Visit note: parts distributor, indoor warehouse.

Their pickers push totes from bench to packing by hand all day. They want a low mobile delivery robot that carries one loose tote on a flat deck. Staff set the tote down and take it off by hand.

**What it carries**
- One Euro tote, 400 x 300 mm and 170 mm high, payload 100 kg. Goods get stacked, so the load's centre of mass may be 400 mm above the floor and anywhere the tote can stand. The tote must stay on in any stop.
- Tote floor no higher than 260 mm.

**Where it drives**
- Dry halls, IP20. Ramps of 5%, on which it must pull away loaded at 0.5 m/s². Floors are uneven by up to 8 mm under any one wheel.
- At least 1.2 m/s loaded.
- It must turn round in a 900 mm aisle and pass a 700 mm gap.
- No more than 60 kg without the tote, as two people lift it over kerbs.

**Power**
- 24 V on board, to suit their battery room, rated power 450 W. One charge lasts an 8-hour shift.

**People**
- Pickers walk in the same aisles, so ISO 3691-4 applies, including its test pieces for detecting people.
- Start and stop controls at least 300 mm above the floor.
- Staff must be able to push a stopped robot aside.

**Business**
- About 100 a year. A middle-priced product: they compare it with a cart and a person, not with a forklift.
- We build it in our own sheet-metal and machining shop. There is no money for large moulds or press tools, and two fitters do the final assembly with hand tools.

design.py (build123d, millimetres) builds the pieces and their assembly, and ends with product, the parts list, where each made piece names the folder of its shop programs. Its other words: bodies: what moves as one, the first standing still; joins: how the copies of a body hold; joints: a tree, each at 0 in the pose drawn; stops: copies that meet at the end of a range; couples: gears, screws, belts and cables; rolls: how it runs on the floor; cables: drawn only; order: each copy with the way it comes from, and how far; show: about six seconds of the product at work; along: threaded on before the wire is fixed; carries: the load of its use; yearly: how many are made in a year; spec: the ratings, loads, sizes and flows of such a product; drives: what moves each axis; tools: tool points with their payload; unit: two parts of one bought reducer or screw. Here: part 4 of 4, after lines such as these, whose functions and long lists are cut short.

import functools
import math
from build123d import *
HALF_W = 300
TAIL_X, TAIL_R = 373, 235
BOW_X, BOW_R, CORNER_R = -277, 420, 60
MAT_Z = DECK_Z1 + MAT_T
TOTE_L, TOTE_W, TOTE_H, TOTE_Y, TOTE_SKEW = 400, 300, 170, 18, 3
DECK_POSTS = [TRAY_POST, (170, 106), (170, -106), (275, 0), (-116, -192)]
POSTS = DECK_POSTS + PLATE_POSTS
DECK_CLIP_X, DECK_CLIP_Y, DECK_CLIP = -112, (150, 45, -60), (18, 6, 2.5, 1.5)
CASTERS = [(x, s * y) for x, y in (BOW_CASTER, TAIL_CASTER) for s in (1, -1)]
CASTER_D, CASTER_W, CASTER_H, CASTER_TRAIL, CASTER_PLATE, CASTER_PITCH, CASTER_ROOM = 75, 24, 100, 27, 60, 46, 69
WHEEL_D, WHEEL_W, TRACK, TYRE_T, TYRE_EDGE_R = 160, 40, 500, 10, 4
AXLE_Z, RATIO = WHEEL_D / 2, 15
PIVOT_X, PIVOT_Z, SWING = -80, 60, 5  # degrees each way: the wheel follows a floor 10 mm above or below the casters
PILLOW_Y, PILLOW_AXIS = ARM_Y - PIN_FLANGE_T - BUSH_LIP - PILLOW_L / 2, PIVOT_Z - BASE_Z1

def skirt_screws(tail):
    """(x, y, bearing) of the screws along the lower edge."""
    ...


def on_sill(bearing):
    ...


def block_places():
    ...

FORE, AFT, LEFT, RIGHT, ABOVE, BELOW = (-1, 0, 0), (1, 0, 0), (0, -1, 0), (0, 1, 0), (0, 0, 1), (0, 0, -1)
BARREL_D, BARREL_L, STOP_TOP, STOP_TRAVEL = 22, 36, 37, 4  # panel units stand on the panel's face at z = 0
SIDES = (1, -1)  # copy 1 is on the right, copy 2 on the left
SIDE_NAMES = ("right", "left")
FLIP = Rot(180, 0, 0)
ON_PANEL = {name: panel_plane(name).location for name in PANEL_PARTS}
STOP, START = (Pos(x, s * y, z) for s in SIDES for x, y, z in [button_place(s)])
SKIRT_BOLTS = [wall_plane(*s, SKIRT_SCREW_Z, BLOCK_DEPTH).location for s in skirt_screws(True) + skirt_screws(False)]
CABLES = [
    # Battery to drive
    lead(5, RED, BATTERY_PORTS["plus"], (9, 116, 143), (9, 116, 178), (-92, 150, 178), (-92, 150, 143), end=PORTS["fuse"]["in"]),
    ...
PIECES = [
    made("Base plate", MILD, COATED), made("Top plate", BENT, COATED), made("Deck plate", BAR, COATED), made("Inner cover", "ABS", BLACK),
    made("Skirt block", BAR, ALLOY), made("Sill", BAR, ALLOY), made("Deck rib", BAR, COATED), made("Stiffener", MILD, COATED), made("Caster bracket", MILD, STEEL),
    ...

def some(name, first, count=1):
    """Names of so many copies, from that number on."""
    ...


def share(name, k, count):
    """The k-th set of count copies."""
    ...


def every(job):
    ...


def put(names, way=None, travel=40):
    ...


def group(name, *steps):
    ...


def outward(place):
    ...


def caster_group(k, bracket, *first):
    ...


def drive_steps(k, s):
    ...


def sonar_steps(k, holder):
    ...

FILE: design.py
def pod_steps(k, s, side, button):
    out, inward = (0, s, 0), (0, -s, 0)
    return [
        group(f"pod frame {k}", put(f"{side} pod bracket-1"), put(some("Clinch nut", 8 + 3 * k, 3), ABOVE, 8), put(f"Pod light-{k}", out, 20)),
        group(f"pod liner {k}", put(f"{side} pod liner-1"), put(f"Camera-{k}", FORE, 45), put(share("Camera screw", k, 2), AFT, 20), put(f"{side} pod nose-1", FORE, 70), put(share("Nose screw", k, 2), AFT, 16)),
        group(f"button panel {k}", put(f"{side} button panel-1"), put(button, ABOVE, 45), put(f"Panel nut-{3 + k}", BELOW, 40)),
        group(f"pod {k}", put(f"{side} pod shell-1"), put(share("Pod insert", k, 4), inward, 12), put(share("Button panel insert", k, 2), ABOVE, 8), put(f"{side} lens-1", inward, 15),
              put(f"@pod frame {k}", inward, 60), put(f"@pod liner {k}", inward, 60), put(share("Pod screw", k, 4), inward, 20), put(f"@button panel {k}", ABOVE, 50), put(share("Button panel screw", k, 2), ABOVE, 12)),
    ]


TOP_NUTS = some("Clinch nut", 1, 8) + some("Clinch nut", 17, 4)
SKIRT_PADS, DECK_CLIPS = some("Skirt pad", 1, len(SKIRT_BOLTS)), some("Deck clip", 1, len(DECK_CLIP_Y))
BLOCKS = iter(some("Skirt block", 1, len(block_places())))
PAD_CARRIERS = [f"Sill-{1 if bearing > 0 else 2}" if on_sill(bearing) else next(BLOCKS) for *_, bearing in skirt_screws(True) + skirt_screws(False)]
PANEL_OUT, PANEL_IN = outward(ON_PANEL["isolator"]), outward(ON_PANEL["isolator"] * FLIP)
ORDER = [
    put("Base plate-1"), put(some("Dowel", 1, 4), ABOVE, 20), put(some("Skirt block", 1, len(block_places())) + some("Sill", 1, 2), ABOVE, 20), put(every("Block screw"), BELOW, 20),
    put(some("Stiffener", 1, 2), ABOVE), put(some("Stiffener sleeve", 1, 6), ABOVE, 25), put(every("Stiffener screw"), BELOW), put([*some("Tray pillar", 1, 4), *some("Stiffener nut", 1, 2), "Long pillar-1"], ABOVE, 20), put("Pillar screw-1", BELOW, 20),
    *(step for k in (3, 4) for step in (caster_group(k, f"Caster bracket-{k - 2}"), put(f"@caster {k}", ABOVE, 110))), put(every("Bracket screw"), BELOW, 15),
    put(some("Rocker buffer", 1, 4), ABOVE, 20),
    *(step for k, s in enumerate(SIDES, 1) for step in drive_steps(k, s)),
    put(some("Post", 1, len(POSTS)), ABOVE, 160), put(every("Post screw"), BELOW, 25),
    group("service panel", put("Service panel-1"), put(some("Clinch nut", 9, 2), ABOVE, 8), put("Isolator-1", PANEL_IN), put("Panel nut-1", PANEL_OUT, 20), put("Isolator knob-1", PANEL_OUT, 20),
          put("Knob screw-1", PANEL_OUT, 15), put(["Charge socket-1", "Brake release switch-1"], PANEL_OUT, 45), put(some("Panel nut", 2, 2), PANEL_IN)),
    put("@service panel", ABOVE, 160), put(every("Panel screw"), BELOW, 15),
    group("electronics", put("Electronics tray-1"), put(some("Board standoff", 1, 4), BELOW, 12), put("Edge trim-1", ABOVE, 10),
          put(["Servo drive-1", "Main fuse-1", "Charge fuse-1", "Terminal block-1", "Contactor-1", "Safety relay-1", "Control board-1"], ABOVE), put(every("Unit screw"), BELOW, 12), put(every("Board screw"), ABOVE, 10)),
    put("@electronics", ABOVE, 80), put(every("Tray screw"), ABOVE, 15),
    put("Battery tray-1", ABOVE, 160), put("Battery-1", ABOVE, 160), put("Battery pad-1", ABOVE, 20), put("Battery strap-1", ABOVE, 160), put(every("Strap screw"), ABOVE, 15),
    group("top plate", put("Top plate-1"), put(TOP_NUTS, BELOW, 8), put("Top grommet-1", ABOVE, 10), put(some("Cable clip", 1, 4), BELOW, 15),
          *(put([f"Lidar-{k}", f"Lidar lamp-{k}"], BELOW) for k in (1, 2)), put("Computer-1", BELOW), put(every("Lidar screw") + every("Computer screw"), ABOVE, 15)),
    put("@top plate", ABOVE, 70), put(some("Deck spacer", 1, len(DECK_POSTS)) + every("Plate screw"), ABOVE, 25), put("Inner cover-1", ABOVE), put(["Tail glow strip-1", "Bow glow strip-1"], BELOW, 20),
    *(put(pad, outward(place), 10) for pad, place in zip(SKIRT_PADS, SKIRT_BOLTS)),
    group("rear skirt", put("Rear skirt-1"), *(step for k in (1, 2, 3) for step in sonar_steps(k, f"Tail sonar holder-{k}"))), put("@rear skirt", AFT, 400),
    group("front skirt", put("Front skirt-1"), *(step for k in (1, 2, 3) for step in sonar_steps(3 + k, f"Bow sonar holder-{k}"))), put("@front skirt", FORE, 280),
    *(put(f"Skirt screw-{k}", outward(place), 15) for k, place in enumerate(SKIRT_BOLTS, 1)), put(some("Top washer", 1, 12), ABOVE, 10), put(every("Top screw"), ABOVE, 15),
    *pod_steps(1, 1, "Right", ["Stop switch-1", "Stop mushroom-1"]), *pod_steps(2, -1, "Left", ["Push button-1", "Button lamp-1"]),
    group("deck", put("Deck plate-1"), put(some("Deck rib", 1, 2), BELOW, 20), put(every("Rib screw"), ABOVE, 20), put(some("Deck grommet", 1, 2), ABOVE, 12), put(some("Pod plug", 1, 2) + DECK_CLIPS, BELOW, 25),
          put(["Rear rim-1", "Front rim-1"], ABOVE, 20), put(every("Rim screw"), BELOW, 16), put("@pod 1", ABOVE), put("@pod 2", ABOVE), put(every("Pod foot screw"), BELOW, 15)),
    put("@deck", ABOVE), put(every("Deck screw"), ABOVE, 20), put("Mat-1", ABOVE, 140), put("Tote-1", ABOVE, 170),
]

BODIES, JOINTS, JOINS = {"frame": ["Base plate-1"]}, [], []
for k, (s, side) in enumerate(zip(SIDES, SIDE_NAMES), 1):
    pod, axle = side.capitalize(), {"at": [0, s * TRACK / 2, AXLE_Z], "axis": [0, 1, 0]}
    BODIES[f"{side} arm"] = [*(f"{name}-{k}" for name in ("Swing arm", "Pivot pin", "Pin clip", "Outrigger", "Caster plate", "Bearing housing", "Outer spacer", "Circlip", "Gearbox case", "Motor stator", "Motor brake", "Motor encoder")),
                             *share("Dowel", 2 + k, 2), *share("Pivot pin screw", k, 4), *share("Outrigger screw", k, 3), *share("Caster screw", k, 4), *share("Bearing outer ring", k, 2), *share("Housing screw", k, 4), *share("Motor screw", k, 4)]
    BODIES[f"{side} wheel"] = [*(f"{name}-{k}" for name in ("Wheel shaft", "Wheel hub", "Tyre", "Hub key", "Gearbox key", "End washer", "Wheel screw", "Gearbox output")), *share("Bearing inner ring", k, 2), *share("Inner spacer", k, 2), f"Clamp screw-{2 * k - 1}"]
    BODIES[f"{side} rotor"] = [f"Motor rotor-{k}", f"Gearbox input-{k}", f"Clamp screw-{2 * k}"]
    JOINTS += [{"name": f"{side} suspension", "type": "hinge", "on": "frame", "moves": f"{side} arm", "at": [PIVOT_X, s * PILLOW_Y, PIVOT_Z], "axis": [0, 1, 0], "range": [-SWING, SWING]},
               *({"name": f"{side} {name}", "type": "hinge", "on": f"{side} arm", "moves": f"{side} {name}", **axle} for name in ("wheel", "rotor"))]
    JOINS += [*([bush, f"Pivot block-{k}", "press"] for bush in share("Pivot bush", k, 2)), *([ring, f"Wheel shaft-{k}", "press"] for ring in share("Bearing inner ring", k, 2)),
              *([dowel, "Base plate-1", "press"] for dowel in share("Dowel", k, 2)), *([dowel, f"Outrigger-{k}", "press"] for dowel in share("Dowel", 2 + k, 2)),
              [f"Circlip-{k}", f"Bearing housing-{k}", "snap"], [f"Gearbox input-{k}", f"Motor rotor-{k}", "clamp"], [f"Gearbox output-{k}", f"Wheel shaft-{k}", "clamp"], [f"Tyre-{k}", f"Wheel hub-{k}", "overmould"],
              [f"{pod} lens-1", f"{pod} pod shell-1", "glue"], [f"Pod light-{k}", f"{pod} pod bracket-1", "glue"],
              *([insert, f"{pod} pod shell-1", "press"] for insert in share("Pod insert", k, 4) + share("Button panel insert", k, 2)),
              *([nut, f"{pod} pod bracket-1", "press"] for nut in some("Clinch nut", 8 + 3 * k, 3))]
for k, ((x, y), carrier) in enumerate(zip(CASTERS, ("right arm", "left arm", "frame", "frame")), 1):
    BODIES |= {f"caster fork {k}": [f"Caster fork-{k}"], f"caster wheel {k}": [f"Caster wheel-{k}"]}
    JOINTS += [{"name": f"swivel {k}", "type": "hinge", "on": carrier, "moves": f"caster fork {k}", "at": [x, y, CASTER_H - 9], "axis": [0, 0, 1]},
               {"name": f"caster {k}", "type": "hinge", "on": f"caster fork {k}", "moves": f"caster wheel {k}", "at": [x + CASTER_TRAIL, y, CASTER_D / 2], "axis": [0, 1, 0]}]
BODIES["stop cap"] = ["Stop mushroom-1"]
JOINTS += [{"name": "stop", "type": "slide", "on": "frame", "moves": "stop cap", "at": list(STOP.position), "axis": [0, 0, -1], "range": [0, STOP_TRAVEL], "holds_by": ["Stop mushroom-1", "Stop switch-1"]}]
JOINS += [*([nut, "Top plate-1", "press"] for nut in TOP_NUTS), *([nut, "Service panel-1", "press"] for nut in some("Clinch nut", 9, 2)),
          *([post, "Electronics tray-1", "press"] for post in some("Board standoff", 1, 4)),
          *([holder, "Rear skirt-1", "glue"] for holder in some("Tail sonar holder", 1, 3)), *([holder, "Front skirt-1", "glue"] for holder in some("Bow sonar holder", 1, 3)),
          ["Tail glow strip-1", "Base plate-1", "glue"], ["Bow glow strip-1", "Base plate-1", "glue"], ["Battery pad-1", "Battery strap-1", "glue"],
          *([clip, "Top plate-1", "glue"] for clip in some("Cable clip", 1, 4)), *([clip, "Deck plate-1", "glue"] for clip in some("Pod plug", 1, 2) + DECK_CLIPS),
          *([pad, carrier, "glue"] for pad, carrier in zip(SKIRT_PADS, PAD_CARRIERS)),
          ["Mat-1", "Deck plate-1", "rests"], ["Tote-1", "Mat-1", "rests"]]  # the mat lies loose between rims and pods, and lifts off the deck's screws


def swivels(*angles):
    return {f"swivel {k}": angle for k, angle in enumerate(angles, 1)}


product = {
    "name": "Tote-carrying logistics robot, payload 100 kg",
    "yearly": 100,
    "pieces": {name: piece for entry in PIECES for name, piece in entry.items()},
    "bodies": BODIES,
    "joins": JOINS,
    "joints": JOINTS,
    "stops": [{"joint": f"{side} suspension", "at": at, "between": [f"Swing arm-{k}", buffer]} for k, side in enumerate(SIDE_NAMES, 1) for at, buffer in zip((-SWING, SWING), share("Rocker buffer", k, 2))],
    "couples": [{"follows": f"{side} rotor", "drive": f"{side} wheel", "ratio": RATIO, "between": [f"Gearbox input-{k}", f"Gearbox output-{k}"], "unit": True} for k, side in enumerate(SIDE_NAMES, 1)],
    # 0.64 N m x 15 x 0.9; the drive's current limit sets the peak, and its speed limits are 1.5 m/s ahead and 0.3 m/s astern
    "drives": [{"joint": f"{side} wheel", "by": [f"Motor stator-{k}", f"Motor rotor-{k}"], "rated": 8.6, "peak": 20, "speed": 1080, "brake": True} for k, side in enumerate(SIDE_NAMES, 1)],
    "rolls": {"along": [-1, 0, 0], "wheels": [*([f"{side} wheel", f"Tyre-{k}"] for k, side in enumerate(SIDE_NAMES, 1)), *([f"caster {k}", f"Caster wheel-{k}"] for k in (1, 2, 3, 4))]},
    "tools": [{"on": "Mat-1", "at": [0, 0, MAT_Z], "payload_kg": 100}],
    "carries": [{"on": ["Mat-1"], "newtons": 981}],
    "cables": CABLES,
    "order": ORDER,
    "show": [{"light": True, "seconds": 0.4}, {"move": {"roll": 600}, "seconds": 2.2}, {"move": swivels(180, -180, -180, 180), "seconds": 0.7},
             {"move": {"roll": 0}, "seconds": 2.2}, {"move": swivels(0, 0, 0, 0), "seconds": 0.6}, {"move": {"stop": STOP_TRAVEL}, "seconds": 0.3}],
    "spec": {"size": [TAIL_X - BOW_X, 2 * HALF_W, MAT_Z + TOTE_H], "grams": 50000, "volts": 24, "watts": 450, "ip": 20, "run_hours": 8},
}
